**Classroom coding robot: product brief**

**Who and why**
- Primary schools want a floor robot that children program with blocks or steer from a tablet. It needs a face that children respond to.

**What it is**
- A small self-driving robot with a screen face that nods, a camera, sound, touch, a lit body and a pen for drawing.
- 10,000 a year, as a middle-priced product.

**Size and mass**
- At most 170 mm wide, 140 mm deep and 270 mm high, in any head position.
- At most 1 kg.

**Driving**
- At least 100 mm/s on tables, vinyl and short carpet. It crosses mat edges 2 mm high.
- Turns on the spot and follows a black line 8 mm wide.
- Carries 200 g on a front accessory, with the load about 30 mm ahead of the body. A child fits the accessory without tools.

**Face**
- Nods through at least 25°.

**Drawing**
- Takes felt pens with barrels of 8 to 12 mm and lengths of 75 to 140 mm.
- Corners are drawn sharp, so the pen tip may stray 0.3 mm at most to either side.
- A child changes the pen.

**Rough handling**
- A child leans on the head with 70 N, or pokes the face with 50 N.
- Children push the robot along by hand and force its head. Neither may break it.
- Fingers can't reach the drive from the sides while it stands on the floor.

**Power and service**
- Two hours of mixed lesson use, then an overnight charge through the USB-B leads that schools have.
- A technician changes the battery with only a screwdriver.
- Electric toy safety to EN IEC 62115.

# The design

**What a child does to it**

Driving is the gentle part. At 1.1 kg with its load the robot weighs 10.8 N. The hard cases are hands: 70 N down on the head, 50 N on the face, a shove along the floor and a forced nod. I size the drive and the neck for those.

**A pen in the middle, and what stands round it**

Sharp corners put the pen on the turning centre. A pen 60 mm behind it would draw an arc of 60 mm radius at every turn. The head stands above that spot, so loading from the top would mean taking the head off. I load from below instead. The child fits the pen into a holder outside the robot and pushes the holder up through a 44 by 22 mm finger well. A 140 mm pen with its raised tip at 3.4 mm reaches 143.4 mm, so a closed chimney runs up to 146.1 mm and the neck straddles it. The head pivots at 192 mm.

For support I weigh two wheels with skids against two tracks. A skid is undriven and meets every mat edge with load on it. Tracks carry everything on driven rubber. Their price is that they skid in a turn, so uneven weight shifts the turning centre, and a short base, 52 mm between axles. The accessory's load lies about 94 mm ahead of centre, 67.5 mm beyond the front axle. That takes 200 × 67.5 = 13,500 g·mm, so a 900 g robot stays down if its centre of gravity is less than 11 mm ahead of the turning centre. The cell therefore lies across the rear, 31 mm behind centre. I estimate tipping at about 1.2 m/s², and the controller ramps at 0.4.

The skirt hides the tracks and ends 3 mm above the floor. That clears a 2 mm mat edge and keeps fingers out.

**A drive that can be pushed**

A worm would give the reduction in few parts, but it would lock, and a child's push would land on its teeth. I use spur gears, which turn backwards. Four stages of 3.2, 3.08, 3.75 and 3.2 make 118 to 1 and fit between the two wheel axes. A brushed 130 motor, wound for 12,000 rpm at 3.6 V and limited to 1 A, gives 2.36 mN·m. With 66 % efficiency that is 0.00236 × 118 × 0.66 = 0.18 N·m at the sprocket, and I rate it at 0.10.

The need is smaller. The wheels carry the weight at the tracks' ends, so turning on the spot with friction of 1 takes 10.8 × 26 = 281 N·mm. Over a 106 mm gauge that is about 2.65 N per track, or 0.04 N·m. Unloaded the sprocket turns at 608°/s, and driving on a hard floor takes off about 68. At 540°/s it moves 94.6 mm of track a turn, so the robot runs at 142 mm/s. A 10,000 rpm winding would pull harder and reach 115 mm/s, but only about 93 with the cell down at 3.0 V.

A shove sets the last stage. With 79 N on the floor and friction of 1, each track sees 39 N, which puts 53 N on the sprocket's teeth. Over 4 mm of face at module 0.7 that is about 56 MPa. This is close to what acetal bears, so the last pair gets the coarser module and a glass-filled pinion.

Gear case and cover are symmetric about the axle line, so one mould of each serves both sides. Each drive is built whole on the bench, where its track is easy to stretch on. Pegs then locate it, in a round hole at the rear and a slot at the front that takes up moulding shrinkage.

**A neck that gives way**

The robot turns to look aside, so the head needs only a nod: 10° down and 20° up. A micro servo sits on the tilt axis. A head of about 125 g, balanced within 20 mm of the pivot, needs 0.125 × 9.81 × 0.02 = 0.025 N·m, and the servo is rated at 0.06.

Hanging the head on the servo's spline would be simplest, but half of a child's 70 N would then load the shaft sideways. A bracket over the servo carries that side on a hollow trunnion, and the shaft passes through with torque only. The other side turns on a 4.4 mm trunnion of the yoke. There 35 N at 3.4 mm gives 119 N·mm on 8.4 mm³, or 14 MPa.

Between servo and head sits a notched clutch that slips at about 0.11 N·m, above the servo's working torque and below its 0.18 N·m. A forced head clicks round instead of stripping gears.

A 50 N poke at 200 mm height pulls on the yoke's upper screws at 142 mm. With the lower pair 23 mm further down, the upper pair takes 50 × 81 / 23 = 176 N, or 88 N a screw. The yoke is a ribbed channel of glass-filled nylon.

**Lifting the pen**

A second servo turns an eccentric that raises a sleeve by 5 mm. The tip lands after 3.4 mm. The cam goes on and leaves a light spring to press the pen, with about 0.45 N including the moving weight. A rigid drive would dig in at every bump.

The holder is guided at two places 39 mm apart with 0.1 to 0.15 mm play each way, which holds the tip within about 0.2 mm. Two silicone bands grip barrels of 8 to 12 mm, and the pen's nose seats on a 3.2 mm hole that sets the tip height.

**Skins, light and accessories**

At 10,000 a year nearly every plastic piece is injection moulded, with 0.6° draft on ribs and bosses. The body splits into front and rear shells of white ABS, and so does the head. Their screws go in from behind, so the face stays clean. Glass-filled nylon goes where load passes, acetal where things slide, and polycarbonate for the lit pieces and the visor.

The lit belly is the accessory's place. It snaps into a bay and comes off with a fingertip under its sill. Spring contacts in the bay feed an accessory. They lie bare when the belly is off, so their supply, 0.45 A at most, runs through a 0.75 A fuse on the belly board that resets itself.

**One cell**

Two cells in series would need balancing. One protected 21700 cell of 5,000 mAh suits the 3.6 V motors directly and holds 18 Wh. Two converters make 5 V, one for servos, belly lights and accessory, the other for logic, head and sound. All peaks together take about 8.1 A at 3.3 V, under the cell's 10 A. Charging at 1 A takes a little over five hours.

Three reflex sensors stand 6.5 mm apart. On an 8 mm line the middle one sees black, and the outer two are centred 2.5 mm outside its edges. The head's harness is clamped on the yoke and enters the head in a slack loop. Leads between shells are looped too, so they can be plugged with the shells apart.

**Building and opening it**

Pen spring, sleeve and servo go into the chassis first, then both drives, the bottom cover with its boards, the control board and the cell. The equipped front shell follows, then the head on its yoke, the rear shell, the belly and the pen. To change the cell, a technician removes six screws and the rear shell, unplugs the leads in the way, removes two more screws and the cell's cover, and slides the cell out backwards.

**Check against the brief**

- Size: met. It is 148 mm wide, 122 deep and 236 high, or about 242 with the head fully up, within the 170, 140 and 270 allowed.
- Mass: 900 g by estimate, to be weighed.
- Speed: met on hard floors by calculation, with 100 mm/s asked. It is 142 mm/s at the cell's nominal 3.6 V, and with a nearly empty cell at 3.0 V still (608 × 3.0 / 3.6 − 68) × 94.6 / 360 = 115 mm/s. Both are to be tested, and so is what carpet takes off them. The fast winding's 0.18 N·m is far more than the 0.04 that a turn needs.
- Mat edges: the 3 mm clearance is enough. Climbing them is to be tested.
- Line following and carpet: to be tested.
- Turning on the spot: torque is ample. Whether the turn stays centred on the pen, for sharp corners, is to be tested. Before that, the weight on each axle has to be worked out and evened, as the heavier end draws the turning centre towards it.
- 200 g load: not met yet. It holds at the 0.4 m/s² ramp by estimate, but a sudden stop by hand can still tip it. To be tested. Before release the accessory must get a foot under its load, 3 mm off the floor like the skirt, that catches the robot as it starts to tip; on carpet it may drag, which is to be tested too. The foot's shape and stiffness have to be worked out with the accessory.
- Tool-free accessory change: met on the robot's side, by snaps whose lower pair a fingertip frees with a calculated 14 N. The accessory itself is still to be designed.
- Nod: met, 30° against 25°.
- Pens: met for barrels of 8 to 12 mm, in a 12.3 mm bore. Lengths of 75 to 140 mm are met with the nose as drawn: the longest pen ends 1.1 mm under the chimney's ceiling, a gap that a blunter nose can use up, so the chimney and the yoke's notch over it must go a little higher. The tip's height depends on the shape of the pen's nose, to be tested. Tip play is about 0.2 mm at nominal sizes. That it stays within 0.3 isn't shown until the moulding tolerances are added up.
- Pen change: the holder lets go at 9 N by calculation, to be tried with children.
- 70 N and 50 N: to be tested. The pivots have margin. The crest's thin ears are the weak spot, and they rely on the crest settling onto the head beneath it. Their stress until it lands has to be worked out. A palm on the head button also presses on its switch. The button stands 0.4 mm proud and the switch bottoms after 0.25, so the button must sit lower and leave the palm to the crest.
- Shoving and forced nods: to be tested. The sprocket's teeth and the stub axles have little in hand. Repeated shoves must be worked out for both, with wider teeth or thicker axles if they fall short.
- Fingers: met at the skirt, whose gap of 3 to 3.8 mm is too low for a child's finger.
- Two hours: to be tested. It allows an average of 9 W from the cell.
- Overnight charge by USB-B: met, in a little over five hours from a supply that gives 1.1 A.
- Battery change: met, with a screwdriver for eight screws; the leads unplug by hand.
- EN IEC 62115: to be tested.
- Price: not costed. The many moulds are its main risk.

The converters' pinout and values must also be checked against the data sheet before boards are ordered. The model has neither a checked converter pinout and values nor the accessory's foot.

design.py (build123d, millimetres) builds the pieces and their assembly, and ends with product, the parts list, where each made piece names the folder of its shop programs. Its other words: bodies: what moves as one, the first standing still; joins: how the copies of a body hold; joints: a tree, each at 0 in the pose drawn; stops: copies that meet at the end of a range; couples: gears, screws, belts and cables; followers: pushed along until they touch; rolls: how it runs on the floor; springs: their two ends; cables: drawn only; order: each copy with the way it comes from, and how far; show: about six seconds of the product at work; along: threaded on before the wire is fixed; limbs: a latch, tab or flap that bends as part of its piece; yearly: how many are made in a year; spec: the ratings, loads, sizes and flows of such a product; drives: what moves each axis; tools: tool points with their payload. Part 1 of 3:

FILE: design.py
"""A tracked classroom robot with a nodding screen face, a lit belly and a pen lift."""

import math
from functools import cache

from build123d import *


DRAFT = 0.6  # ribs, bosses and bores of the mouldings, degrees

# Body skin. One row each 21 up from the floor:
# half width at the seam, y of the seam, of the front and of the back, fullness in front and behind, lean of the flank in front and behind
BODY_STEP = 21
BODY_ROWS = (
    (70.5, -22.5, -48.5, 49.5, 12.5, 8, 2, 4),
    (73, -26, -53, 54.5, 9, 7, 4, 2.5),
    (74, -25.5, -52.5, 58, 6.2, 5.7, 8, 2),
    (71.5, -11.5, -49.5, 55, 4, 4.3, 13, 3),
    (64, -1, -44, 46, 2.9, 2.8, 17, 6),
    (54, 0.5, -35, 36, 2.3, 2.1, 18, 9),
    (44.5, 0, -27, 30.5, 2.2, 2.1, 13, 9),
    (42.5, 0, -27.5, 30, 2.2, 2.1, 7, 8),
    (48.5, 0, -36.5, 36, 2, 2, 3, 7),
)
FRONT, REAR = -1, 1
BODY_WALL, COLLAR_THIN = 3.4, (0.4, 168, 22)  # the wall, the share that it loses at the collar, and the height and length of that taper
FLANK_RIBS, FLANK_RIB_X = (8, 20, 32, 44, 56), 62.5
SKIRT_Z = 3
COLLAR_FRONT = ((-38, 152.5), (-20, 160), (0, 163.5))  # y, z of the saddle
COLLAR_REAR = ((20, 160.5), (40, 155))
CHIN_ROOM = (54, 46.4)  # the oval about the head's pivot that bevels the collar's inner edge in front: half width and radius
SEAM_GAP = 0.25
LIP_LAND, LIP_PLAY, LIP_HIGH = 1.5, 0.15, 1.8  # tongue and rebate of both pairs of shells
GRILLE_Z, GRILLE_PITCH, GRILLE_HOLE, GRILLE_COLUMNS = 141.7, (2.1, 1.9), 1.1, (3, 4, 3, 4, 3)
MIC_X, MIC_Z, MIC_HOLE, MIC_RECESS, MIC_SLANT = 26.3, 130, 1.8, (5, 2.6), 35

# Belly: its edge (x, z), and for each body row the y of its middle and of its face at BELLY_SPAN to the side
BELLY_EDGE = ((0, 131), (20, 125), (31.5, 111), (39.5, 81), (42, 55), (40, 32), (32, 0))
BELLY_SPAN = 46
BELLY_ROWS = ((-58, -38.5), (-63.5, -48.5), (-64, -50), (-59.5, -43.5), (-50.5, -31.5), (-39, -16), (-28, -7), (-22, -4))
BELLY_WALL, BELLY_GAP, BELLY_ROUND = 3.4, 0.25, 3

# Head skin. Rings give the top, upper cheek, ear, lower cheek and bottom of the right half
HEAD_SEAM = ((0, -3, 232), (45.5, -3.5, 218), (60.5, 7, 192), (45.5, 0.5, 166.5), (0, 1, 151))
FACE_FULL = ((0.17, 0.47), (0.17, 0.43), (0.08, 0.62), (0.1, 0.68), (0.06, 0.82))  # from the seam to the visor: share of the way in and forward at the corner
HEAD_BACK, BACK_FULL = (0, 45, 192), (0.52, 0.45)
HEAD_WALL = 3
VISOR_EDGE = ((0, 219.5), (29.5, 213.2), (42, 198.5), (29.5, 184.8), (0, 180))  # x, z
VISOR_CENTRE, VISOR_R = (0, 34, 172), 75.5
VISOR_WALL, VISOR_FLANGE, VISOR_TAPE = 2, 1.8, 0.08
BEZEL_WIDE, BEZEL_HIGH = 2.2, 1.8
PIVOT_Y, PIVOT_Z = 1, 192

# Crest: y and height of its ridge
CREST_ROWS = ((-27, 235.4), (-19, 234.8), (-11, 235.2), (-3, 235.8), (5, 234.8), (13, 231.2))
CREST_HALF, CREST_NOSE, CREST_TAIL, CREST_ARCH, CREST_ROUND = 14.4, -25.6, 12, 2, 1.6
CREST_WALL, CREST_FOOT = 1.6, 221.6
CAMERA_Z, WINDOW_D, WINDOW_T = 227, 11.4, 0.8
BUTTON_Y, BUTTON_SIZE, BUTTON_PROUD = -4, (14, 11), 0.4
BUTTON_PLAY, BUTTON_LEG_GAP, CREST_LEDGE_X = 0.3, 0.6, 4  # over the button's flange, under its legs, and the ribs under the crest's tail

# Thread-forming screws: shank, pilot hole, clearance hole, boss
BIG, BIG_PILOT, BIG_CLEAR, BIG_BOSS = 2.5, 2, 2.8, 5.5
SMALL, SMALL_PILOT, SMALL_CLEAR, SMALL_BOSS = 2, 1.6, 2.3, 4.2
WELL_BORE, WELL_OUT, PLATE = 5.4, 8.2, 2  # a screw's well, and the floor under its head
RIB, BOARD = 1.4, 1.6

# Screws along y, right side: x, z, and the y at which their boss ends
CHASSIS_FRONT_SCREW, CHASSIS_REAR_SCREW = (56, 45.4, -37.5), (47, 42.9, 47)
BAY_SCREWS = ((47, 54, -37.5), (41, 100, -10.5))
WAIST_SCREW = (50, 84, -13)
YOKE_Y, YOKE_WEB, YOKE_RIB, YOKE_BACK = -4, 3, 2.5, 6
YOKE_SCREW, NECK_SCREW = (32.5, 119, YOKE_Y), (29, 142, YOKE_Y)  # the yoke's own, and those that also hold the rear shell
SPEAKER_SCREW = (18.5, GRILLE_Z, -15.5)
HARNESS_SCREW, HARNESS_D, HARNESS_X, CLAMP_WIDE = (6.5, 157, 2.3), 2, 12.8, 6.4  # the clamp on the yoke, and the strands under it
CROWN_SCREW = (22, 221.5, -1)
CHEEK_SCREW = (37.5, 172, -10)
FRAME_Y, FRAME_EAR, EAR_ROOT_Y, EAR_STEP = -7, 2.8, -12.8, (38.8, 42.7)  # the ears step forward round the clutch, between these x
FRAME_SCREWS = ((48, 197, FRAME_Y), (47, 187, FRAME_Y))

# Track drive. In a drive's own frame z runs outward from the motor's face and x to the back
DRIVE_X, AXLE_Z, HALF_BASE = 32.5, 17.5, 26
SHIFT, BACKLASH = 0.3, 0.09
STAGES = ((10, 32, 0.5), (12, 37, 0.5), (12, 45, 0.5), (10, 32, 0.7))  # teeth of pinion and wheel, and their module, 118 to 1
STATIONS = [HALF_BASE - sum(m * (p + w) / 2 for p, w, m in STAGES[k:]) for k in range(len(STAGES) + 1)]
CASE_WALL, CASE_R, CASE_RIM, CASE_DEEP = 1.6, 13.8, 1.3, 9.7
GEAR_Z, GEAR_FACE, GEAR_LONG, GEAR_PIN, GEAR_PIN_LONG, GEAR_PIN_Z = 2, 2.8, 7.4, 2, 12, 0.5
COVER_SCREWS = ((-20, 10.2), (-20, -10.2), (41.2, 0))
MOUNT_X, MOUNT_YS, MOUNT_HALF = 28, (-8, 36), 9.5  # upright screw bosses on the gear cases
PEG_X, PEG_D, PEG_HOLE, PEG_SLOT, PEG_LONG = 31.4, 1.5, 1.6, 2.2, 2.5  # pegs of the chassis and the bottom cover that locate the gear cases
MOTOR_D, MOTOR_FLATS, MOTOR_LONG, MOTOR_BOSS, MOTOR_SHAFT = 20.1, 15.1, 25, 6.1, 2  # 130 motor
HOOK_LEAN, HOOK_PLAY = 0.33, 0.25  # the motor's hooks lean in by so much, and clear its end cap
AXLE_D, AXLE_LONG, AXLE_END, AXLE_CHAMFER, AXLE_BOSS = 3, 36.5, 27.5, 0.3, 7  # a stub axle in each gear case
CLIP_Z, CLIP_GROOVE, CLIP_T, CLIP_PLAY = 25.6, 2.3, 0.6, 0.05  # DIN 6799 2.3
WHEEL_R, WHEEL_Z, TRACK_WIDE, WHEEL_TEETH, WHEEL_FLANGE, WHEEL_HOLLOW = 14.25, 14.5, 12, 10, 2.4, 10.6
HUB_D, HUB_END, RUNNING, BEARING_LAND, SPROCKET_Z, IDLER_BOSS = 6.4, 25.4, 0.12, 5, GEAR_Z + GEAR_FACE + 0.6, 17.7
TRACK_BAND, TRACK_LUGS, LUG_HIGH = 1.6, 21, 1.8  # lugs and notches have one pitch, 9.46 on the band's middle line
TREAD_HIGH = AXLE_Z - WHEEL_R - TRACK_BAND
TRACK_HALF = HALF_BASE - 0.6  # as moulded; the wheels stretch it by 1.2 %
ARCH_GAP, ARCH_ROUND = 2.2, 3.5  # the rear shell's arches stand off the stretched tracks by so much, and their corner

# Chassis and bottom cover
DECK_Z, DECK_T, DECK_HALF, DECK_REAR = 2 * AXLE_Z + 2.5, 3.4, 61, 51  # the deck clears the tracks by 2.5
DECK_TOP, FLOOR_TOP = DECK_Z + DECK_T, SKIRT_Z + PLATE
DECK_SLOTS = (((0, -26), (26, 9)), ((-9, 47), (16, 5)))  # cable ways: middle and size
CELL_D, CELL_LONG, CELL_Y, CELL_Z, CELL_PAD, CELL_PAD_ROUND = 21.7, 73, 31, DECK_TOP + 11.9, (40, 10, 1.5), 1  # protected 21700 cell
CELL_BLOCK, CELL_SADDLES, CELL_LIP = (7, 18, 6.5), (19, 30), 4  # its end blocks (width, length, height over its axis), the ribs in front, and the cover's reach over its top
CELL_SCREW = (CELL_LONG / 2 + 0.3 + CELL_BLOCK[0] / 2, CELL_Z + 3, CELL_Y + CELL_D / 2)
FLOOR_BOARD_Z, PORT_BOARD_Z = 7, 7.6
LINE_SENSORS, LINE_Y, COLOUR_Y = (-6.5, 0, 6.5), -34, -20
USB_X, USB_MOUTH, USB_SIZE = -7, 52, (12, 16.4, 11)  # USB-B socket
SWITCH_X, SWITCH_Y, SWITCH_SIZE, SWITCH_LEVER, SWITCH_TRAVEL, SWITCH_WINDOW = 10, 45, (8.6, 4.4, 4.7), 7, 2, (9.8, 5.8)

# Pen lift. The pen stands in a holder, which is pushed up through the bottom cover and clicks into the lifting sleeve
PEN_STROKE, PEN_HEADROOM, PEN_D, PEN_LONG, PEN_TIP_Z = 5, 0.6, 8, 140, 3.4  # the longest pen; its tip lands 1.6 before the stroke ends
CAM_Z, CAM_R, PEN_SERVO_Y = DECK_Z - 6.5, 6.5, 27.3
FLANGE_Z = CAM_Z + CAM_R + PEN_STROKE / 2
HOLDER_D, HOLDER_NECK, HOLDER_BORE, HOLDER_FOOT, HOLDER_TOP, HOLDER_RIM, HOLDER_PLAY = 17.6, 16, 12.3, 8, 62, 19, 0.2
NIB_HOLE, NIB_SEAT_Z = 3.2, HOLDER_FOOT + 0.9  # the pen's nose seats on this hole
CATCH_Z, CATCH_DEEP, CATCH_T, CATCH_WIDE = 50.4, 0.5, 1.1, 4  # the sleeve's two fingers, and their groove in the holder
BAND_ZS, BAND_SEAT, BAND_GAP, BAND_T, BAND_PAD, BAND_WIDE = (27.5, 33.5), 15.2, 6.6, 1, 2.4, 4
BAND_ROUND = 3.5  # the pads' corners, which so stay inside the holder's outline on the thickest pen
FINGER_WELL, GUIDE_Z, GUIDE_LAND, GUIDE_WALL = (44, 22), 17, 2.4, 1.3  # the recess in the bottom cover, and the lower guide in its roof
TOWER_HALF, TOWER_REAR, TOWER_ROOF, TOWER_WALL = 12.8, 16.5, 53, 1.8
SLEEVE_LEAD = 0.6  # the chamfer that leads the sleeve down past the pen servo's collar
CHIMNEY_BORE, CHIMNEY_WALL, CHIMNEY_TOP = 16.4, 1.6, 146.1  # the upper guide, which shuts the pen off from the boards
SPRING_D, SPRING_WIRE, SPRING_COILS, SPRING_FREE = 22, 0.6, 3, 22
SPRING_RIB, SPRING_PLAY, SPRING_LEAD = 1, 0.35, 5  # the sleeve's rib behind the spring, its gap, and the height of its slope
SPRING_Z = FLANGE_Z + TOWER_WALL

# Micro servo, from the underside of its ears, and what sits on its 21-tooth spline
SERVO_LONG, SERVO_WIDE, SERVO_AXIS, SERVO_UP, SERVO_DOWN = 22.8, 12.2, 6.1, 6.8, 15.9
SERVO_EARS, SERVO_EAR_T, SERVO_HOLES, SERVO_COLLAR = 32.3, 2.5, (-19.2, 8.6), 10.8
SERVO_LEAD = 4  # its lead leaves the foot so far from the axis, at the shaft's end
SPLINE_D, SPLINE_TEETH, SPLINE_TOP, HORN_Z, HORN_TOP = 4.8, 21, 13.8, 11.2, 15

# Head tilt
TILT_RANGE, TILT_SERVO_X = (-10, 20), 17.7  # down and up from level
YOKE_STEM, YOKE_SHOULDER, YOKE_ARCH, YOKE_ARM, YOKE_CHEEK, TRUNNION_D = TILT_SERVO_X + 0.05, 151, 133, 4.4, -29.6, 4.4
LEAD_NOTCH = 5.5  # the yoke's channel opens so far each way round the servo's corner, for its lead
BRACKET_ENDS, BRACKET_HALF, BRACKET_TOP, SLEEVE_BORE, SLEEVE_D, SLEEVE_TOP = (-23, 12.4), 8, 13.9, 7.8, 11, 16.9  # the pivot bracket over the servo, and its hollow trunnion
CLUTCH_R, CLUTCH_HUB, CLUTCH_Z, NOTCHES, NOTCH_DEEP, NOTCH_FLANK, RING_R, BUSH_R = 8.5, 7.2, 17.2, 24, 0.85, 40, 7.2, 5
LEAF_T, LEAF_WIDE, LEAF_LONG, LEAF_BAR, KEY_WIDE, KEY_REACH = 2.4, 3, 15, 3.5, 4, 10.5  # the clutch ring's leaves, and its key
CHEEK_X, CHEEK_T, CHEEK_HALF = 32, 2, 15
NECK_SLOT = (-12.8, 21.3, YOKE_STEM + 2)  # its ends are the head's stops

# Face, measured square to the visor from the pivot
FACE_TILT, SCREEN_DROP = 22, -6
SCREEN_SIZE, SCREEN_BACK, FRAME_T, GASKET_T = (60.3, 42.7, 2.4), 18.9, 1.8, 0.5  # 2.4 inch screen
SCREEN_PICTURE, SCREEN_X, SCREEN_FLEX = (49, 37), -2.7, 32  # the panel stands aside by its driver's ledge; the flex's width there
GASKET_OUTLINE, GASKET_WINDOW = (58, 39.5, 6), (50, SCREEN_FLEX + 0.5, 2)  # width, height and corner radius
VISOR_POSTS = ((36.2, 190.5), (36.2, 205))  # x, z
CAMERA_SIDE, CAMERA_Y, CAMERA_DEEP, LENS_D, NOSE_WALL = 8.5, -20.4, 3, 7, 2.1
TACT_HIGH, TACT_TRAVEL, BUTTON_LEGS, CAMERA_FLEX = 4.3, 0.25, (12.6, 9.8), (6, 12.5)  # the spacing of the legs, and the width of the flex at its neck and its tail

# Belly bay and neck
BAY_WALL, BAY_FLOOR, BAY_LOW, BAY_SHELF = 3.4, -14, -44.3, (49, 57)  # its wall, its back faces, and the heights at which the shelf joins them
BELLY_SNAPS = ((24, 26, BAY_LOW), (28.5, 100, BAY_FLOOR))  # x, z, and the face that they catch on
BELLY_STOPS = ((30, 37, BAY_LOW), (29, 90, BAY_FLOOR))  # posts that land on the bay wall
SNAP_T, SNAP_WIDE, SNAP_BARB, SNAP_RAMP = 1.3, 4.5, 0.5, 40
SLOT_FUNNEL, SLOT_SWING = 1.3, (2.5, -3)  # each slot's mouth, and the room above or below its arm, in which the belly swings out from its foot
FINGER_HALF, FINGER_Y = 12, -55  # the notch in the belly's sill
BELLY_LEDS = {"belly": ((-19, 66), (-19, 80), (-16, 99), (0, 110), (16, 99), (19, 80), (19, 66), (0, 73)),
              "lower belly": ((-17.5, 39), (-17.5, 14.5), (0, 22), (17.5, 14.5), (17.5, 39), (0, 42))}  # x, z along the chain; the lower six lie nearer the belly and run at half power
LED_WINDOW, LED_FLARE = 6.4, 38
CONTACT_AT, CONTACT_SIZE = (0, 63), (10.4, 3, 4)
SPEAKER_SIZE, SPEAKER_Y, SPEAKER_GASKET, SPEAKER_SQUEEZE, SPEAKER_LAND = (28, 14, 4), -21, 1, 0.39, 3.1
MIC_D, MIC_T, BOOT_D, BOOT_SEAT, BOOT_LONG, BOOT_Y = 4, 1.5, 6.5, 6.1, 3.4, -14.4

# Boards, each in its own plane: outline, screw holes, and sockets as reference, ways, x, y, turn, side (JST PH, 2 mm pitch)
CONTROL_Z, CONTROL_NOTCH, PROCESSOR_Y = CELL_Z + 15.6, 10.6, 26
CELL_SOCKET_AT, CELL_SOCKET, CELL_PITCH = (27, 31), (17, 11.8, 8.5), 3.96  # JST VH, side entry: its middle pin, and its size with the plug
BOARDS = {
    "control": dict(
        plane=Plane.XY.offset(CONTROL_Z), hole=BIG_CLEAR - 0.1, screws=((49, -2), (-49, -2), (49, 22.2), (-49, 27.5)),
        outline=((-53, -6), (-CONTROL_NOTCH, -6), (-CONTROL_NOTCH, CONTROL_NOTCH), (CONTROL_NOTCH, CONTROL_NOTCH), (CONTROL_NOTCH, -6), (53, -6), (53, 31.5), (41, 31.5), (41, 39), (-38.5, 39), (-38.5, 31.5), (-53, 31.5)),
        pegs=[(CELL_SOCKET_AT[0], CELL_SOCKET_AT[1] + k * CELL_PITCH, 1.7) for k in (-1, 0, 1)],
        sockets=(("J2", 7, -29, 35, 0, 1), ("J3", 6, -25, -2, 0, 1), ("J4", 6, 25, -2, 0, 1), ("J5", 3, 4.5, 35, 0, 1), ("J6", 3, 7.5, 26.5, 90, 1), ("J7", 8, -10, 35, 0, 1), ("J8", 9, -14.5, 4, 90, 1),
                 ("J9", 5, 16, 35, 0, 1), ("J10", 2, -36.5, -2, 0, 1), ("J11", 2, -43, 8, 90, 1), ("J12", 2, 43, 8, 90, 1), ("J13", 2, -43, 17, 90, 1), ("J14", 2, 43, 17, 90, 1))),
    "processor": dict(
        plane=Plane((0, PROCESSOR_Y, PIVOT_Z), (1, 0, 0), (0, -1, 0)), hole=SMALL_CLEAR - 0.1, screws=((25.5, 12), (-25.5, 12), (25.5, -12), (-25.5, -12)),
        outline=((-29, -15), (-23, -21), (23, -21), (29, -15), (29, 15), (23, 21), (-23, 21), (-29, 15)),
        sockets=(("J1", 8, -11, 3, 0, 1), ("J2", 4, 0, 9.6, 0, 1), ("J3", 2, -25, -5, 90, 1), ("J4", 2, 25, -5, 90, 1))),
    "belly": dict(
        plane=Plane((0, BAY_FLOOR + 1 + BOARD, 0), (1, 0, 0), (0, -1, 0)), hole=SMALL_CLEAR - 0.1, screws=((18, 89), (-18, 89)),
        outline=((-24.5, 58.5), (24.5, 58.5), (24.5, 108), (21, 121), (-21, 121), (-24.5, 108)),
        sockets=(("J1", 5, 15, 111, 90, -1), ("J3", 3, -15, 112, 90, -1))),
    "lower belly": dict(
        plane=Plane((0, BAY_LOW + 1 + BOARD, 0), (1, 0, 0), (0, -1, 0)), hole=SMALL_CLEAR - 0.1, screws=((9, 32), (-9, 32)),
        outline=((-21.5, 10), (-12, 10), (-12, 17), (10, 17), (10, 10), (21.5, 10), (21.5, 48.5), (-21.5, 48.5)),
        sockets=(("J1", 3, -9.5, 45, 0, -1),)),
    "crest": dict(
        plane=Plane.XY.offset(CREST_FOOT - BOARD), hole=SMALL_CLEAR - 0.1, screws=((8.8, -11.8), (-8.8, -11.8), (8.8, 6), (-8.8, 6)),
        outline=((-12.2, -20.4), (12.2, -20.4), (12.2, 10), (-12.2, 10)), slot=((0, -16.3), (CAMERA_FLEX[1] + 2, 1.6)),
        sockets=(("J1", 4, 0, 6.5, 0, -1),)),
    "floor": dict(
        plane=Plane.XY.offset(FLOOR_BOARD_Z), hole=SMALL_CLEAR - 0.1, screws=((17.5, -39), (-17.5, -39)),
        outline=((-22, -43.8), (22, -43.8), (22, -29.5), (4.8, -29.5), (4.8, -15), (-4.8, -15), (-4.8, -29.5), (-22, -29.5)),
        sockets=(("J1", 9, -1, -40.4, 0, 1),)),
    "port": dict(
        plane=Plane.XY.offset(PORT_BOARD_Z), hole=SMALL_CLEAR - 0.1, screws=((19.5, 43), (-18, 25), (10, 27)),
        outline=((-22.5, 22), (22.5, 22), (22.5, 47.3), (-22.5, 47.3)),
        pegs=[peg for side in (-1, 1) for peg in ((USB_X + side * 6.02, USB_MOUTH - 10.3, 2.3), (SWITCH_X + side * 4.1, SWITCH_Y, 1.5))],
        sockets=(("J1", 7, -18.4, 36.6, 90, 1),)),
}
SOCKET_PITCH, SOCKET_DEEP, SOCKET_HIGH = 2, 4.5, 8  # with its plug
FLEX_X, FLEX_Y = 12.5, 16.6  # the flex sockets of screen and camera on the processor board


def upright(y):
    """The plane across the robot at y; it faces forward."""
    return Plane.XZ.offset(-y)


def pair(x, *rest):
    return [(x, *rest), (-x, *rest)]


@cache
def curvatures(values):
    bend = [0.0] * len(values)
    for _ in range(20):
        for k in range(1, len(values) - 1):
            bend[k] = (6 * (values[k - 1] - 2 * values[k] + values[k + 1]) - bend[k - 1] - bend[k + 1]) / 4
    return bend


def row_at(rows, place):
    """The row at a place between the given ones, on a natural spline."""
    k = min(max(int(place), 0), len(rows) - 2)
    t, u = place - k, k + 1 - place
    return [u * v[k] + t * v[k + 1] + ((u**3 - u) * curvatures(v)[k] + (t**3 - t) * curvatures(v)[k + 1]) / 6 for v in zip(*rows)]


def body_curve(z, side, depth=0.0, start=0.0):
    """Points round the front or the back of the body at height z, depth under the skin, from start beside the seam."""
    half, seam, front, back, full_f, full_b, lean_f, lean_b = row = row_at(BODY_ROWS, z / BODY_STEP)
    slope = [a - b for a, b in zip(row_at(BODY_ROWS, (z + 1) / BODY_STEP), row)]
    end, rise, across, along, lean = (front, slope[2], full_f, min(full_f, 2.4), lean_f) if side == FRONT else (back, slope[3], full_b, full_b, lean_b)
    lean = math.tan(math.radians(lean))
    depth *= 1 - COLLAR_THIN[0] * math.exp(-(((z - COLLAR_THIN[1]) / COLLAR_THIN[2]) ** 2))
    half -= depth * math.hypot(1, slope[0], 0.25) + lean * start
    deep = abs(end - seam) - depth * math.hypot(1, rise) - start
    points = []
    for k in range(29):
        c, s, r = math.cos(k * math.pi / 28), abs(math.sin(k * math.pi / 28)), 1.2
        for _ in range(25):
            u, v = (r * abs(c)) ** across, (r * s) ** along
            r -= r * (u + v - 1) / (across * u + along * v)
        points.append(Vector(r * c * (half - lean * deep * r * s), seam + side * (start + deep * r * s), z))
    return points


def spline(points):
    return Edge.make_spline(points, parameters=list(range(len(points))))


def lines(*points):
    return [Edge.make_line(a, b) for a, b in zip(points, points[1:])]


def flip(point):
    return Vector(-point.X, point.Y, point.Z)


def body_loft(section):
    return Solid.make_loft([section(z) for z in range(0, BODY_STEP * (len(BODY_ROWS) - 1) + 1, 7)])


@cache
def body_inside(side, depth, start=0.0):
    """All that lies deeper than depth under the front or the back, run on past the seam."""
    def section(z):
        curve, past = body_curve(z, side, depth, start), Vector(0, -side * 60, 0)
        return Wire([spline(curve), *lines(curve[-1], curve[-1] + past, curve[0] + past, curve[0])])
    return body_loft(section)


@cache
def body_wall(side):
    """One shell's wall: a tongue along the front one's seam, a rebate along the rear one's."""
    def section(z):
        outer = body_curve(z, side, 0, SEAM_GAP * (side == REAR))
        inner = body_curve(z, side, BODY_WALL, (LIP_HIGH + LIP_PLAY) * (side == REAR))
        edge = body_curve(z, FRONT)[0]
        x = body_curve(z, FRONT, BODY_WALL / 2 - LIP_PLAY)[0].X - LIP_PLAY * (side == FRONT)
        top = edge.Y + LIP_HIGH + LIP_PLAY * (side == REAR)
        joint = [outer[0], Vector(x, outer[0].Y, z), Vector(x, top, z), *([Vector(inner[0].X, top, z)] * (side == FRONT)), inner[0]]
        return Wire([spline(outer), *lines(*map(flip, joint)), spline(inner[::-1]), *lines(*joint[::-1])])
    return body_loft(section)


@cache
def body_span():
    """The room between the skirt's edge, which rises a little from the seam for draft, and the collar's saddle."""
    seam, rise = BODY_ROWS[0][1], math.tan(math.radians(DRAFT))
    with BuildPart() as span:
        with BuildSketch(Plane.YZ):
            with BuildLine():
                ThreePointArc(*COLLAR_FRONT)
                ThreePointArc(COLLAR_FRONT[-1], *COLLAR_REAR)
                Polyline(COLLAR_REAR[-1], (80, 120), (80, SKIRT_Z + (80 - seam) * rise), (seam + 4, SKIRT_Z), (seam - 4, SKIRT_Z), (-80, SKIRT_Z + (80 + seam) * rise), (-80, 120), COLLAR_FRONT[0])
            make_face()
        extrude(amount=90, both=True)
    return span.part


def belly_prism(grow, near=-70.0, far=0.0, draft=DRAFT, bottom=-3.0):
    """The belly's outline, wider by grow at y = -45, drawn out from near to far."""
    edge = Edge.make_spline([(-x, 0, z) for x, z in BELLY_EDGE[:0:-1]] + [(x, 0, z) for x, z in BELLY_EDGE])
    spots = [(edge.position_at(k / 30), edge.tangent_at(k / 30)) for k in range(31)]
    def outline(y):
        out = grow - (y + 45) * math.tan(math.radians(draft))
        curve = [p + Vector(-t.Z * out, y, t.X * out) for p, t in spots]
        return Wire([spline(curve), *lines(curve[-1], Vector(curve[-1].X - 1, y, bottom), Vector(curve[0].X + 1, y, bottom), curve[0])])
    return Solid.make_loft([outline(near), outline(far)], ruled=True)


@cache
def belly_block(depth, bottom):
    """All that lies deeper than depth behind the belly's face, from bottom up."""
    def section(z):
        middle, side = (y + depth for y in row_at(BELLY_ROWS, z / BODY_STEP))
        right, left = Vector(BELLY_SPAN, side, z), Vector(-BELLY_SPAN, side, z)
        return Wire([Edge.make_bezier(right, (0, 2 * middle - side, z), left), *lines(left, (-BELLY_SPAN, 5, z), (BELLY_SPAN, 5, z), right)])
    return Solid.make_loft([section(bottom + (BELLY_EDGE[0][1] + 4 - bottom) * k / 12) for k in range(13)])


def round_the_head(ring, angle, odd=True):
    """The values of a five-point half ring at an angle from the top; the first of them changes its sign on the left if odd."""
    whole = list(ring) + [((-p[0] if odd else p[0]), *p[1:]) for p in ring[3:0:-1]]
    shares = [(1 + 2 * sum(math.cos(n * d) for n in (1, 2, 3)) + math.cos(4 * d)) / 8 for d in (angle - k * math.pi / 4 for k in range(8))]
    return [sum(s * v for s, v in zip(shares, column)) for column in zip(*whole)]


def inset(ring, angle, by):
    """A point of a ring, moved inward as seen from the front."""
    here, ahead, behind = (round_the_head(ring, angle + d) for d in (0, 0.001, -0.001))
    inward = Vector(ahead[-1] - behind[-1], 0, behind[0] - ahead[0]).normalized()
    return Vector(here[0], here[1] if len(here) == 3 else 0, here[-1]) + inward * by


def seam_point(angle, depth=0.0, shift=0.0):
    return inset(HEAD_SEAM, angle, depth) + Vector(0, shift, 0)


def visor_point(angle, out=0.0, high=0.0):
    """A point out beyond the visor's visible edge and high above its sphere."""
    centre = Vector(VISOR_CENTRE)
    def on_sphere(p):
        return Vector(p.X, -math.sqrt(VISOR_R**2 - p.X**2 - (p.Z - centre.Z) ** 2), p.Z - centre.Z)
    edge = on_sphere(inset(VISOR_EDGE, angle, 0))
    way = (on_sphere(inset(VISOR_EDGE, angle, -0.1)) - edge).normalized()
    return centre + (edge + way * out).normalized() * (VISOR_R + high)


def blend(start, end, inward, along):
    return Vector(start.X + (end.X - start.X) * inward, start.Y + (end.Y - start.Y) * along, start.Z + (end.Z - start.Z) * inward)


def face_point(angle, t, share=0.0):
    """The front of the head from the seam (t = 0) to the visor (1); share is 0 on the skin and 1 inside the wall."""
    start = seam_point(angle, share * (HEAD_WALL + 0.4), -share * (LIP_HIGH + LIP_PLAY) - 0.6 * (0 < share < 1))
    end = visor_point(angle, BEZEL_WIDE + share * 0.8, BEZEL_HIGH + share * (VISOR_TAPE - BEZEL_HIGH))
    return blend(start, end, *(2 * t * (1 - t) * corner + t * t for corner in round_the_head(FACE_FULL, angle, odd=False)))


def bezel_point(angle, t):
    """The rounded lip from the skin (t = 0) down to the visor (1)."""
    start = face_point(angle, 1)
    corner = start + (start - face_point(angle, 0.99)).normalized() * (0.8 * BEZEL_WIDE)
    return start * (1 - t) ** 2 + corner * (2 * t * (1 - t)) + visor_point(angle, 0, VISOR_TAPE) * (t * t)


def back_point(angle, t, share=0.0):
    """The back of the head from the seam (t = 0) to its middle (1)."""
    start, end = seam_point(angle, share * (HEAD_WALL + 0.2), SEAM_GAP + 0.4 * (0 < share < 1)), Vector(HEAD_BACK) - Vector(0, share * HEAD_WALL, 0)
    near, far, u = 3 * t * (1 - t) ** 2, 3 * t * t * (1 - t), t**3
    point = blend(start, end, 0.03 * near + BACK_FULL[1] * far + u, BACK_FULL[0] * near + far + u)
    return Vector(point.X, end.Y - 0.1, point.Z) if t > 0.95 else point


def ring(point):
    """A closed curve through point(angle), once round the head from its top."""
    return Wire([Edge.make_spline([point(k * math.pi / 16) for k in range(32)], periodic=True, parameters=list(range(33)))])


def rings(point, count, *rest, last=1.0):
    return [ring(lambda a: point(a, last * k / count, *rest)) for k in range(count + 1)]


def sewn(*bands, caps=()):
    """The solid inside lofts through each band of rings and flat caps."""
    faces = [f for band in bands for f in Shell.make_loft(band, ruled=len(band) == 2).faces()] + [Face(cap) for cap in caps]
    return Solid(Shell(faces)).fix()


def steps(*wires):
    return [[a, b] for a, b in zip(wires, wires[1:])]


def seam_ring(depth, shift):
    return ring(lambda a: seam_point(a, depth, shift))


def flat_ring(y, size):
    return ring(lambda a: Vector(1.4 * size * math.sin(a), y, PIVOT_Z + size * math.cos(a)))


@cache
def head_wall(side):
    """One head shell's wall: a rebate in the front one, a tongue on the rear one."""
    if side == FRONT:
        outer, bezel, inner = rings(face_point, 8), rings(bezel_point, 4), rings(face_point, 8, 1)
        seat = [bezel[-1], ring(lambda a: visor_point(a, BEZEL_WIDE / 2 + 0.4, VISOR_TAPE)), inner[-1]]
        return sewn(outer, bezel, seat, inner, *steps(outer[0], seam_ring(LIP_LAND, 0), seam_ring(LIP_LAND, -LIP_HIGH - LIP_PLAY), inner[0]))
    outer, inner = rings(back_point, 10, last=0.96), rings(back_point, 10, 1, last=0.96)
    tongue = seam_ring(LIP_LAND + LIP_PLAY, SEAM_GAP), seam_ring(LIP_LAND + LIP_PLAY, -LIP_HIGH), seam_ring(HEAD_WALL + 0.2, -LIP_HIGH)
    return sewn(outer, inner, *steps(outer[0], *tongue, inner[0]), caps=(outer[-1], inner[-1]))


@cache
def head_inside(side, share):
    """All that lies inside that share of a head shell's wall, run on past the seam."""
    past = ring(lambda a: Vector(seam_point(a, 2).X, -side * 30, seam_point(a, 2).Z))
    if side == FRONT:
        wall, cap = rings(face_point, 8, share), flat_ring(-48, 3)
        return sewn(wall, *steps(past, wall[0]), *steps(wall[-1], ring(lambda a: visor_point(a, -2, 0.1)), cap), caps=(past, cap))
    wall = rings(back_point, 10, share, last=0.96)
    return sewn(wall, *steps(past, wall[0]), caps=(past, wall[-1]))


def visor_prism(out):
    """The visor's outline, wider by out, drawn out along y."""
    return Solid.extrude(Face(ring(lambda a: Vector(visor_point(a, out).X, -50, visor_point(a, out).Z))), (0, 45, 0))


def visor_ball(high):
    return Solid.make_sphere(VISOR_R + high, Plane(VISOR_CENTRE, x_dir=(0, 1, 0), z_dir=(1, 0, 0)))


@cache
def crest_dome(depth):
    """All that lies deeper than depth under the crest's top."""
    def section(y, z):
        half, z = CREST_HALF + 2, z - depth
        low = z - CREST_ARCH * (half / CREST_HALF) ** 2
        return Wire([Edge.make_bezier((half, y, low), (0, y, 2 * z - low), (-half, y, low)), *lines((-half, y, low), (-half, y, 205), (half, y, 205), (half, y, low))])
    return Solid.make_loft([section(y, z) for y, z in CREST_ROWS])


@cache
def crest_block(depth):
    """The crest as a solid, depth under its skin."""
    half, base, front = CREST_HALF - depth, CREST_FOOT - 6, CREST_NOSE + depth * NOSE_WALL / CREST_WALL
    with BuildPart() as block:
        with BuildSketch(Plane.XY.offset(base)) as plan:
            with BuildLine():
                nose = ThreePointArc((-half, front + 0.8), (0, front), (half, front + 0.8))
                Polyline(nose @ 1, (half, CREST_TAIL - depth), (-half, CREST_TAIL - depth), nose @ 0)
            make_face()
            fillet(plan.vertices(), max(2.2 - depth, 0.6))
        extrude(amount=25, taper=DRAFT)
        add(crest_dome(depth), mode=Mode.INTERSECT)
        if not depth:
            fillet(block.faces().sort_by(Axis.Z)[-1].edges(), CREST_ROUND)
    return block.part


def stud(at, way, length, d, draft=DRAFT):
    """A boss or a core pin, d across where it starts, that widens by its draft along way."""
    plane = Plane(at, z_dir=way)
    if not draft:
        return Solid.make_cylinder(d / 2, length, plane)
    return Solid.make_cone(d / 2, d / 2 + length * math.tan(math.radians(draft)), length, plane)


def screw_spots(*screws, beyond=0.0):
    """The bosses' ends on both sides of the robot, moved back by beyond."""
    return [spot for x, z, y in screws for spot in pair(x, y + beyond, z)]


def bosses(spots, way, length, d, pilot):
    return [stud(at, way, length, d).cut(stud(at, way, length, pilot + 0.08, -DRAFT)) for at in spots]


AHEAD, BEHIND, UP, DOWN = (0, -1, 0), (0, 1, 0), (0, 0, 1), (0, 0, -1)
FACE = Plane((0, PIVOT_Y, PIVOT_Z), (1, 0, 0), (0, -math.cos(math.radians(FACE_TILT)), math.sin(math.radians(FACE_TILT))))
BODY_WELLS = screw_spots(CHASSIS_REAR_SCREW, WAIST_SCREW) + screw_spots(NECK_SCREW, beyond=YOKE_WEB)
HEAD_WELLS = screw_spots(CROWN_SCREW, beyond=CREST_WALL) + screw_spots(CHEEK_SCREW)


def well_bores(spots):
    return [stud(Vector(at) + (0, PLATE, 0), BEHIND, 60, WELL_BORE) for at in spots], [stud(at, BEHIND, PLATE, BIG_CLEAR, 0) for at in spots]


def board_screws(name, top=True):
    board = BOARDS[name]
    return [board["plane"].from_local_coords((x, y, BOARD * top)) for x, y in board["screws"]]


# Body


def mic_recess(x):
    """The slanted oblong round a microphone's port."""
    with BuildPart() as recess:
        with BuildSketch(upright(-12)):
            with Locations((x, MIC_Z)):
                SlotOverall(*MIC_RECESS, rotation=-math.copysign(MIC_SLANT, x))
        extrude(amount=16)
        add(body_inside(FRONT, 0.9), mode=Mode.SUBTRACT)
    return recess.part


def flank_ribs(side):
    """Ribs that stiffen the skirt beside the tracks."""
    with BuildPart() as ribs:
        for z in FLANK_RIBS:
            with BuildSketch(upright(row_at(BODY_ROWS, z / BODY_STEP)[1] + side * 3)):
                with Locations(*pair(FLANK_RIB_X + 7, z)):
                    Rectangle(14, RIB + 0.2)
            extrude(amount=-side * 72, taper=-DRAFT)
    return ribs.part


def chin_room(grow=0.0):
    """The room in which the chin nods past the collar."""
    with BuildPart() as room:
        with BuildSketch(Plane((0, PIVOT_Y, PIVOT_Z), (1, 0, 0), BEHIND)):
            Ellipse(*[size + grow for size in CHIN_ROOM])
            split(bisect_by=Plane.XZ, keep=Keep.TOP)
        revolve(axis=Axis((0, PIVOT_Y, PIVOT_Z), (1, 0, 0)))
    return room.part


def track_arches(grow=0.0):
    """The room round the tracks where they turn on the sprockets, in the skirt's rear corners."""
    with BuildPart() as arches:
        with BuildSketch(Plane.YZ):
            with Locations((HALF_BASE, AXLE_Z)):
                Circle(AXLE_Z + ARCH_GAP + grow)
        extrude(amount=DRIVE_X + WHEEL_Z + TRACK_WIDE + ARCH_GAP + grow, both=True)
        fillet(arches.edges().filter_by(GeomType.CIRCLE), ARCH_ROUND + grow)
    return arches.part


def make_front_shell():
    with BuildPart() as inner:
        add(flank_ribs(FRONT))
        add(bosses(screw_spots(CHASSIS_FRONT_SCREW, WAIST_SCREW, *BAY_SCREWS, YOKE_SCREW, NECK_SCREW), AHEAD, 22, BIG_BOSS, BIG_PILOT))
        add(bosses(screw_spots(SPEAKER_SCREW), AHEAD, 12, SMALL_BOSS, SMALL_PILOT))
        add(bosses(pair(MIC_X, BOOT_Y + BOOT_LONG, MIC_Z), AHEAD, 12, BOOT_SEAT + 2.3, BOOT_SEAT))
        wide, high, deep = SPEAKER_SIZE
        seat = SPEAKER_Y - SPEAKER_GASKET + SPEAKER_SQUEEZE
        with BuildSketch(upright(seat + 3)):  # speaker pocket
            with Locations((0, GRILLE_Z)):
                SlotOverall(wide + 2.4, high + 2.4)
        extrude(amount=10, taper=-DRAFT)
        with BuildSketch(upright(seat + 3)):
            with Locations((0, GRILLE_Z)):
                SlotOverall(wide + 0.3, high + 0.3)
        extrude(amount=3, mode=Mode.SUBTRACT)
        with BuildSketch(upright(seat)):
            with Locations((0, GRILLE_Z)):
                SlotOverall(wide - 5, high - 5)
        extrude(amount=10, taper=DRAFT, mode=Mode.SUBTRACT)
        add(body_inside(FRONT, BODY_WALL / 2), mode=Mode.INTERSECT)
    with BuildPart() as shell:
        add(body_wall(FRONT))
        add(body_span(), mode=Mode.INTERSECT)
        add(belly_prism(0), mode=Mode.SUBTRACT)
        add(chin_room(), mode=Mode.SUBTRACT)
        add(inner.part)
        with BuildSketch(upright(-17)):
            for column, count in enumerate(GRILLE_COLUMNS):
                with Locations(((column - len(GRILLE_COLUMNS) // 2) * GRILLE_PITCH[0], GRILLE_Z)):
                    with GridLocations(0, GRILLE_PITCH[1], 1, count):
                        Circle(GRILLE_HOLE / 2)
        extrude(amount=14, mode=Mode.SUBTRACT)
        add([stud(at, AHEAD, 12, MIC_HOLE, 0) for at in pair(MIC_X, BOOT_Y, MIC_Z)], mode=Mode.SUBTRACT)
        add([mic_recess(x) for x in (MIC_X, -MIC_X)], mode=Mode.SUBTRACT)
    return shell.part


def make_rear_shell():
    with BuildPart() as inner:
        add([stud(at, BEHIND, 52, WELL_OUT) for at in BODY_WELLS])
        add(flank_ribs(REAR))
        x, z, _ = WAIST_SCREW
        with BuildSketch(upright(4)):  # webs from the long wells to the flank
            with Locations(*pair(x + 8, z)):
                Rectangle(12, RIB - 0.3)
        extrude(amount=-26, taper=-DRAFT)
        add(body_inside(REAR, BODY_WALL / 2), mode=Mode.INTERSECT)
    with BuildPart() as shell:
        add(body_wall(REAR))
        add(body_span(), mode=Mode.INTERSECT)
        add(track_arches(), mode=Mode.SUBTRACT)
        add(inner.part)
        for holes in well_bores(BODY_WELLS):
            add(holes, mode=Mode.SUBTRACT)
        for x, middle, size in ((USB_X, USB_SIZE[2] / 2, (USB_SIZE[0] + 1.8, USB_SIZE[2] + 1.8)), (SWITCH_X, SWITCH_SIZE[2] / 2, SWITCH_WINDOW)):  # windows of the USB-B socket and the main switch
            with BuildSketch(upright(58)):
                with Locations((x, PORT_BOARD_Z + BOARD + middle)):
                    Rectangle(*size)
            extrude(amount=12, taper=2, mode=Mode.SUBTRACT)
    return shell.part


def snap_arm(x, z, catch):
    """One of the belly's arms: a thick root, a pointed tip, and a barb with a ramp each way behind the bay wall. A fingertip frees the lower two with 14 N, then the upper two."""
    out, tip, lean = math.copysign(1, x), catch + 3.2, (catch + 69) * math.tan(math.radians(DRAFT))
    peak = catch + 0.05 + (SNAP_BARB + 0.1) / math.tan(math.radians(SNAP_RAMP))
    profile = ((-lean, -66), (0, tip), (0.7, tip), (SNAP_T + SNAP_BARB + 0.1, peak + 0.2), (SNAP_T + SNAP_BARB + 0.1, peak), (SNAP_T, catch + 0.05),
               (SNAP_T, catch - BAY_WALL - 0.1), (SNAP_T + SNAP_BARB + 0.15, catch - BAY_WALL - 1), (SNAP_T + SNAP_BARB + 0.15 + lean, -66))
    with BuildPart() as arm:
        with BuildSketch(Plane.XY.offset(z)):
            Polygon(*[(x + out * (u - SNAP_T / 2), y) for u, y in profile][:: -int(out)], align=None)
        extrude(amount=SNAP_WIDE, both=True)
        with BuildSketch(Plane.YZ.offset(x)):
            upper = ((tip, 0.9), (peak + 0.2, SNAP_WIDE / 2), (-66, SNAP_WIDE / 2 + lean))
            Polygon(*[(y, z + s * v) for s in (1, -1) for y, v in upper[::s]], align=None)
        extrude(amount=5, both=True, mode=Mode.INTERSECT)
    return arm.part


def make_belly():
    with BuildPart() as arms:
        add([snap_arm(*at) for snap in BELLY_SNAPS for at in pair(*snap)])
        add([stud(at, AHEAD, 22, 2.6) for at in screw_spots(*BELLY_STOPS, beyond=-BAY_WALL - 0.05)])
        add(belly_block(BELLY_WALL / 2, SKIRT_Z), mode=Mode.INTERSECT)
    with BuildPart() as hollow:
        add(belly_block(BELLY_WALL, SKIRT_Z + 1))
        with BuildSketch(Plane.YZ):
            Polygon((-70, FLOOR_TOP + 0.5), (-70, 0), (10, 0), (10, FLOOR_TOP - 0.5), align=None)
        extrude(amount=BELLY_SPAN + 1, both=True, mode=Mode.SUBTRACT)
    with BuildPart() as belly:
        add(belly_block(0, SKIRT_Z))
        fillet(belly.faces().sort_by(Axis.Z)[0].edges().sort_by(Axis.Y)[0], BELLY_ROUND)
        add(belly_prism(-BELLY_GAP), mode=Mode.INTERSECT)
        add(hollow.part, mode=Mode.SUBTRACT)
        with BuildSketch(Plane.YZ):  # the sill ends at the bottom cover, and both its faces have draft
            Polygon((-70, SKIRT_Z + 0.4), (-70, 0), (10, 0), (10, 6), (-47.2, 6), (-47.2, SKIRT_Z + 0.05), align=None)
        extrude(amount=BELLY_SPAN, both=True, mode=Mode.SUBTRACT)
        with BuildSketch():  # a fingertip hooks in here to pull the belly off
            Polygon((-FINGER_HALF + 2, FINGER_Y), (FINGER_HALF - 2, FINGER_Y), (FINGER_HALF, FINGER_Y + 10), (-FINGER_HALF, FINGER_Y + 10), align=None)
        extrude(amount=FLOOR_TOP + 0.5, mode=Mode.SUBTRACT)
        add(arms.part)
    return belly.part


def bay_tray(depth):
    """The bay behind the belly as a solid, depth in from its back."""
    low, high = BAY_SHELF
    with BuildPart() as tray:
        with BuildSketch(Plane.YZ):
            foot = FLOOR_TOP + 0.3 - 2 * depth
            Polygon((-68, foot), (BAY_LOW - depth, foot), (BAY_LOW - depth, low + 0.7 * depth), (BAY_FLOOR - depth, high + 0.7 * depth), (BAY_FLOOR - depth, 140), (-68, 140), align=None)
        extrude(amount=50, both=True)
        add(belly_prism(0.9 - depth), mode=Mode.INTERSECT)
    return tray.part

def make_bay_wall():
    spots = screw_spots(*BAY_SCREWS)
    posts = [at for name in BELLY_LEDS for at in board_screws(name)]
    with BuildPart() as bay:
        add(bay_tray(0))
        add([stud(Vector(at) + (0, PLATE, 0), AHEAD, 18, BIG_BOSS + 3.6) for at in spots])
        add(bay_tray(BAY_WALL), mode=Mode.SUBTRACT)
        add([stud(at, AHEAD, 18, BIG_BOSS + 0.5) for at in spots], mode=Mode.SUBTRACT)
        add([stud(at, BEHIND, PLATE, BIG_CLEAR, 0) for at in spots], mode=Mode.SUBTRACT)
        add(body_inside(FRONT, BODY_WALL + 0.2), mode=Mode.INTERSECT)
        add([stud(at, AHEAD, 6.5, SMALL_BOSS + 0.4, -DRAFT) for at in posts])
        add([stud(at, AHEAD, 5.2, SMALL_PILOT, 0) for at in posts], mode=Mode.SUBTRACT)
        for name, back in zip(BELLY_LEDS, (BAY_FLOOR, BAY_LOW)):
            with BuildSketch(upright(back)):  # the lights' windows, flared as reflectors
                with Locations(*BELLY_LEDS[name]):
                    RectangleRounded(LED_WINDOW, LED_WINDOW, 1)
            extrude(amount=BAY_WALL, taper=-LED_FLARE, mode=Mode.SUBTRACT)
            with BuildSketch(upright(back)):  # room for the sockets' pins
                for _, ways, x, z, turn, _ in BOARDS[name]["sockets"]:
                    with Locations((x, z)):
                        SlotOverall(ways * SOCKET_PITCH + 1.4, 3.2, rotation=turn)
            extrude(amount=1.2, mode=Mode.SUBTRACT)
        with BuildSketch(upright(BAY_FLOOR)):
            with Locations(CONTACT_AT):
                Rectangle(CONTACT_SIZE[0] + 0.6, CONTACT_SIZE[1] + 0.6)
        extrude(amount=BAY_WALL, taper=-3, mode=Mode.SUBTRACT)
        for (x, z, catch), swing in zip(BELLY_SNAPS, SLOT_SWING):
            for start, deep, taper in ((0, BAY_WALL, 0), (BAY_WALL - SLOT_FUNNEL, SLOT_FUNNEL, -45)):
                with BuildSketch(upright(catch - start)):
                    with Locations(*pair(x - 0.5, z + swing / 2)):
                        Rectangle(SNAP_T + 1.2, SNAP_WIDE + 0.8 + abs(swing))
                extrude(amount=deep, taper=taper, mode=Mode.SUBTRACT)
    return bay.part


def make_speaker():
    wide, high, deep = SPEAKER_SIZE
    with BuildPart() as speaker:
        with BuildSketch():
            SlotOverall(wide, high)
        extrude(amount=-deep / 2)
        with BuildSketch():
            SlotOverall(wide - 10, high - 4)
        extrude(amount=-deep)
        with BuildSketch():
            SlotOverall(wide - 3, high - 3)
        extrude(amount=-0.6, mode=Mode.SUBTRACT)
    return speaker.part


def make_speaker_gasket():
    with BuildPart() as gasket:
        with BuildSketch():
            SlotOverall(*SPEAKER_SIZE[:2])
            SlotOverall(SPEAKER_SIZE[0] - 2 * SPEAKER_LAND, SPEAKER_SIZE[1] - 2 * SPEAKER_LAND, mode=Mode.SUBTRACT)
        extrude(amount=SPEAKER_GASKET)
    return gasket.part


def make_speaker_clamp():
    """A bar with two ribs."""
    x, _, y = SPEAKER_SCREW
    with BuildPart() as clamp:
        with BuildSketch():
            SlotCenterToCenter(2 * x, CLAMP_WIDE)
            with Locations(*pair(x, 0)):
                Circle(SMALL_CLEAR / 2, mode=Mode.SUBTRACT)
        extrude(amount=-BOARD)
        with BuildSketch():
            with GridLocations(0, 4, 1, 2):
                RectangleRounded(14, RIB, 0.5)
        extrude(amount=y - SPEAKER_Y - SPEAKER_SIZE[2])
    return clamp.part


def make_harness_clamp():
    """A bar whose ribs press the head's harness on the yoke's web, above the pen's chimney."""
    x, _, y = HARNESS_SCREW
    with BuildPart() as clamp:
        with BuildSketch():
            RectangleRounded(2 * (HARNESS_X + HARNESS_D) + 0.2, CLAMP_WIDE, 1)
            with Locations(*pair(x, 0)):
                Circle(SMALL_CLEAR / 2, mode=Mode.SUBTRACT)
        extrude(amount=-BOARD)
        with BuildSketch():
            with GridLocations(2 * HARNESS_X - 0.6, 3, 2, 2):
                RectangleRounded(2 * HARNESS_D + 0.6, RIB, 0.5)
        extrude(amount=y - YOKE_Y - YOKE_WEB - 0.9 * HARNESS_D)
    return clamp.part


def make_mic_boot():
    with BuildPart() as boot:
        Cylinder(BOOT_D / 2, BOOT_LONG, align=(Align.CENTER, Align.CENTER, Align.MIN))
        chamfer(boot.edges().filter_by(GeomType.CIRCLE).sort_by(Axis.Z)[0], 0.4)
        with Locations((0, 0, BOOT_LONG)):
            CounterBoreHole(MIC_HOLE / 2, MIC_D / 2 - 0.12, MIC_T + 0.5)
    return boot.part


def make_microphone():
    with BuildPart() as capsule:
        Cylinder(MIC_D / 2, MIC_T, align=(Align.CENTER, Align.CENTER, Align.MIN))
    return capsule.part


def foil(grid, way):
    """A self-adhesive copper pad that follows the wall on which it is stuck."""
    return Solid.extrude(Face.make_surface_from_array_of_points(grid, tol=0.005), Vector(way) * 0.12)


def make_back_foil(side):
    spots = range(7, 13) if side > 0 else range(16, 22)
    return foil([[body_curve(z, REAR, BODY_WALL + 0.06, LIP_HIGH + LIP_PLAY)[k] for k in spots] for z in range(92, 113, 4)], AHEAD)


def make_head_foil(side):
    return foil([[back_point(side * math.radians(a), t / 100, 1.03) for t in range(6, 32, 5)] for a in range(66, 107, 8)], (-side, 0, 0))


# Head


def head_cuts():
    """The crest's notch on top, and the slot for the neck underneath; both widen to the seam."""
    front, back, half = NECK_SLOT
    seam, notch = HEAD_SEAM[0][1], CREST_HALF + 0.1
    with BuildPart() as cuts:
        with BuildSketch(Plane.XY.offset(CREST_FOOT - 8)):
            Polygon(*[(s * x, y) for s in (1, -1) for x, y in ((notch - 0.05, -30), (notch + 0.25, seam), (notch + 0.05, CREST_TAIL + 0.1))[::s]], align=None)
        extrude(amount=25)
        with BuildSketch(Plane.XY.offset(PIVOT_Z - 48)) as slot:
            Polygon(*[(s * x, y) for s in (1, -1) for x, y in ((half, front), (half + 0.6, PIVOT_Y), (half, back))[::s]], align=None)
            fillet(slot.vertices().group_by(Axis.Y)[0], 2)
        extrude(amount=19)
    return cuts.part


def make_face_shell():
    with BuildPart() as inner:
        add(bosses(screw_spots(CROWN_SCREW, CHEEK_SCREW), AHEAD, 26, BIG_BOSS, BIG_PILOT))
        add(bosses(screw_spots(*FRAME_SCREWS), AHEAD, 26, SMALL_BOSS, SMALL_PILOT))
        (x0, z0, _), (x1, z1, _) = FRAME_SCREWS
        x, z, y = CROWN_SCREW
        webs = ((FRAME_Y - 0.5, (x0 + x1) / 2, z1 + 1.3, z0 - 1.3), (FRAME_Y - 0.5, x1, z1 - 9, z1 - 1.3), (y - 5.2, x, z + 1.6, z + 9))
        for end, middle, bottom, top in webs:  # they brace the bosses against a hand that leans on the head
            with BuildSketch(upright(end)):
                with Locations(*pair(middle, (bottom + top) / 2)):
                    Rectangle(RIB - 0.2, top - bottom)
            extrude(amount=20, taper=-DRAFT)
        add(head_inside(FRONT, 0.5), mode=Mode.INTERSECT)
    with BuildPart() as shell:
        add(head_wall(FRONT))
        add(head_cuts(), mode=Mode.SUBTRACT)
        add(inner.part)
    return shell.part


def make_head_back():
    with BuildPart() as inner:
        add([stud(at, BEHIND, 48, WELL_OUT - 0.6) for at in HEAD_WELLS])
        add(bosses(board_screws("processor", top=False), BEHIND, 18, SMALL_BOSS, SMALL_PILOT))
        for side, radius in ((1, LEAF_LONG + LEAF_BAR), (-1, BUSH_R)):  # ribs that shut the pivots into the frame
            with BuildSketch(upright(PIVOT_Y + radius + 0.05)):
                with Locations((side * (CHEEK_X + CHEEK_T / 2), PIVOT_Z)):
                    Rectangle(RIB, 8)
                    with Locations((side * 3, 0)):
                        Rectangle(6, RIB - 0.2)
            extrude(amount=-32, taper=-DRAFT)
        for y, bottom, top, thick in ((CREST_TAIL - CREST_WALL - 0.1, CREST_FOOT - 3.8, CREST_FOOT - 0.2, RIB + 0.2), (CREST_TAIL + 0.3, CREST_FOOT - 2, CREST_FOOT + 10, RIB)):  # ledges under the crest's tail
            with BuildSketch(upright(y)):
                with Locations(*pair(CREST_LEDGE_X, (bottom + top) / 2)):
                    Rectangle(thick, top - bottom)
            extrude(amount=-26, taper=-DRAFT)
        add(head_inside(REAR, 0.5), mode=Mode.INTERSECT)
    with BuildPart() as shell:
        add(head_wall(REAR))
        add(head_cuts(), mode=Mode.SUBTRACT)
        add(inner.part)
        for holes in well_bores(HEAD_WELLS):
            add(holes, mode=Mode.SUBTRACT)
    return shell.part


def make_visor():
    with BuildPart() as visor:
        add(visor_ball(0))
        add(visor_prism(VISOR_FLANGE), mode=Mode.INTERSECT)
        add(visor_ball(-VISOR_WALL), mode=Mode.SUBTRACT)
    return visor.part


def make_crest():
    with BuildPart() as inner:
        add(bosses(board_screws("crest"), UP, 15, SMALL_BOSS, SMALL_PILOT))
        half, back = CAMERA_SIDE / 2 + 0.15, CAMERA_Y + CAMERA_DEEP + 0.15
        with BuildSketch(Plane.XY.offset(CREST_FOOT + 0.5)):  # camera pocket
            Polygon((half, -25), (half + 1.1, -25), (half + 1.1, back + 1.1), (CAMERA_FLEX[0] / 2 + 0.5, back + 1.1), (CAMERA_FLEX[0] / 2 + 0.5, back), (half, back), align=None)
            mirror(about=Plane.YZ)
        extrude(amount=14, taper=-DRAFT)
        with Locations((0, CAMERA_Y - 1, CAMERA_Z + CAMERA_SIDE / 2 + 2.05)):
            Box(1.2, 7, 4)
        add(crest_block(CREST_WALL / 2), mode=Mode.INTERSECT)
    x, z, y = CROWN_SCREW
    with BuildPart() as seat:
        with Locations((0, -30.6, CREST_FOOT)):
            Box(40, 20, 20)
        add(visor_ball(0.15), mode=Mode.INTERSECT)
        with Locations((0, 0, CREST_FOOT - 10)):
            Box(40, 42.4, 20)
    with BuildPart() as crest:
        add(crest_block(0))
        add(crest_block(CREST_WALL), mode=Mode.SUBTRACT)
        add(inner.part)
        add(seat.part, mode=Mode.SUBTRACT)
        with BuildSketch(upright(y)):  # ears between the head's shells
            Polygon((CREST_HALF - 1.2, CREST_FOOT), (CREST_HALF + 3, z - 2.8), (x + 2.8, z - 2.8), (x + 2.8, z + 1.8), (x + 1.5, z + 2.8), (CREST_HALF - 1.2, z + 3.1), align=None)
            with Locations((x, z)):
                Circle(BIG_CLEAR / 2, mode=Mode.SUBTRACT)
            mirror(about=Plane.YZ)
        extrude(amount=-CREST_WALL)
        with BuildSketch(upright(CREST_NOSE + WINDOW_T)):
            with Locations((0, CAMERA_Z)):
                Circle(WINDOW_D / 2 + 0.1)
        extrude(amount=2, mode=Mode.SUBTRACT)
        add(stud((0, CREST_NOSE, CAMERA_Z), BEHIND, NOSE_WALL + 0.6, LENS_D - 2, 0), mode=Mode.SUBTRACT)
        with BuildSketch(Plane.XY.offset(CAMERA_Z + 4)):
            with Locations((0, BUTTON_Y)):
                RectangleRounded(BUTTON_SIZE[0] + 0.4, BUTTON_SIZE[1] + 0.4, 3.2)
        extrude(amount=8, mode=Mode.SUBTRACT)
    return crest.part


def make_head_button():
    base, (wide, long) = CAMERA_Z + 5, BUTTON_SIZE
    with BuildPart() as flange:
        with BuildSketch(Plane.XY.offset(base)):
            with Locations((0, BUTTON_Y)):
                RectangleRounded(wide + 2, long + 2, 4)
        extrude(amount=4)
        add(crest_dome(CREST_WALL + BUTTON_PLAY), mode=Mode.INTERSECT)
    with BuildPart() as button:
        with BuildSketch(Plane.XY.offset(base + 6)):
            with Locations((0, BUTTON_Y)):
                RectangleRounded(wide, long, 3)
        extrude(amount=-6, taper=-DRAFT)
        add(crest_dome(-BUTTON_PROUD), mode=Mode.INTERSECT)
        add(flange.part)
        with BuildSketch(Plane.XY.offset(base)):
            with Locations((0, BUTTON_Y)):
                RectangleRounded(wide - 3, long - 3, 1.5)
        extrude(amount=2.2, taper=DRAFT, mode=Mode.SUBTRACT)
        add(stud((0, BUTTON_Y, CREST_FOOT + TACT_HIGH), UP, base + 2.4 - CREST_FOOT - TACT_HIGH, 2.6))
        with BuildSketch(Plane.XY.offset(base)):  # legs clear the board when the switch clicks, and land only if the button tips
            with Locations((0, BUTTON_Y)):
                with GridLocations(*BUTTON_LEGS, 2, 2):
                    Circle(1)
        extrude(amount=CREST_FOOT + BUTTON_LEG_GAP - base, taper=DRAFT)
    return button.part


def make_tact_body():
    with BuildPart() as body:
        Box(6, 6, 3.5, align=(Align.CENTER, Align.CENTER, Align.MIN))
        with Locations((0, 0, 0.15)):
            with GridLocations(4.5, 0, 2, 1):
                Box(0.7, 9, 0.3)
        with Locations((0, 0, 3.5)):
            Hole(1.8, 1 + TACT_TRAVEL)
    return body.part


def make_tact_plunger():
    with BuildPart() as plunger:
        with BuildSketch(Plane.XY.offset(2.5)):
            Circle(1.75)
        extrude(amount=TACT_HIGH - 2.5)
    return plunger.part


def make_camera_window():
    with BuildPart() as window:
        Cylinder(WINDOW_D / 2, WINDOW_T, align=(Align.CENTER, Align.CENTER, Align.MIN))
    return window.part


def make_camera():
    foot = CAMERA_Z - CREST_FOOT
    with BuildPart() as camera:
        with BuildSketch():
            with Locations((0, (CAMERA_SIDE / 2 - foot) / 2)):
                Rectangle(CAMERA_SIDE, CAMERA_SIDE / 2 + foot)
        extrude(amount=-CAMERA_DEEP)
        with BuildSketch():
            Circle(LENS_D / 2)
        extrude(amount=CAMERA_Y - CREST_NOSE - NOSE_WALL - 0.4)
    return camera.part
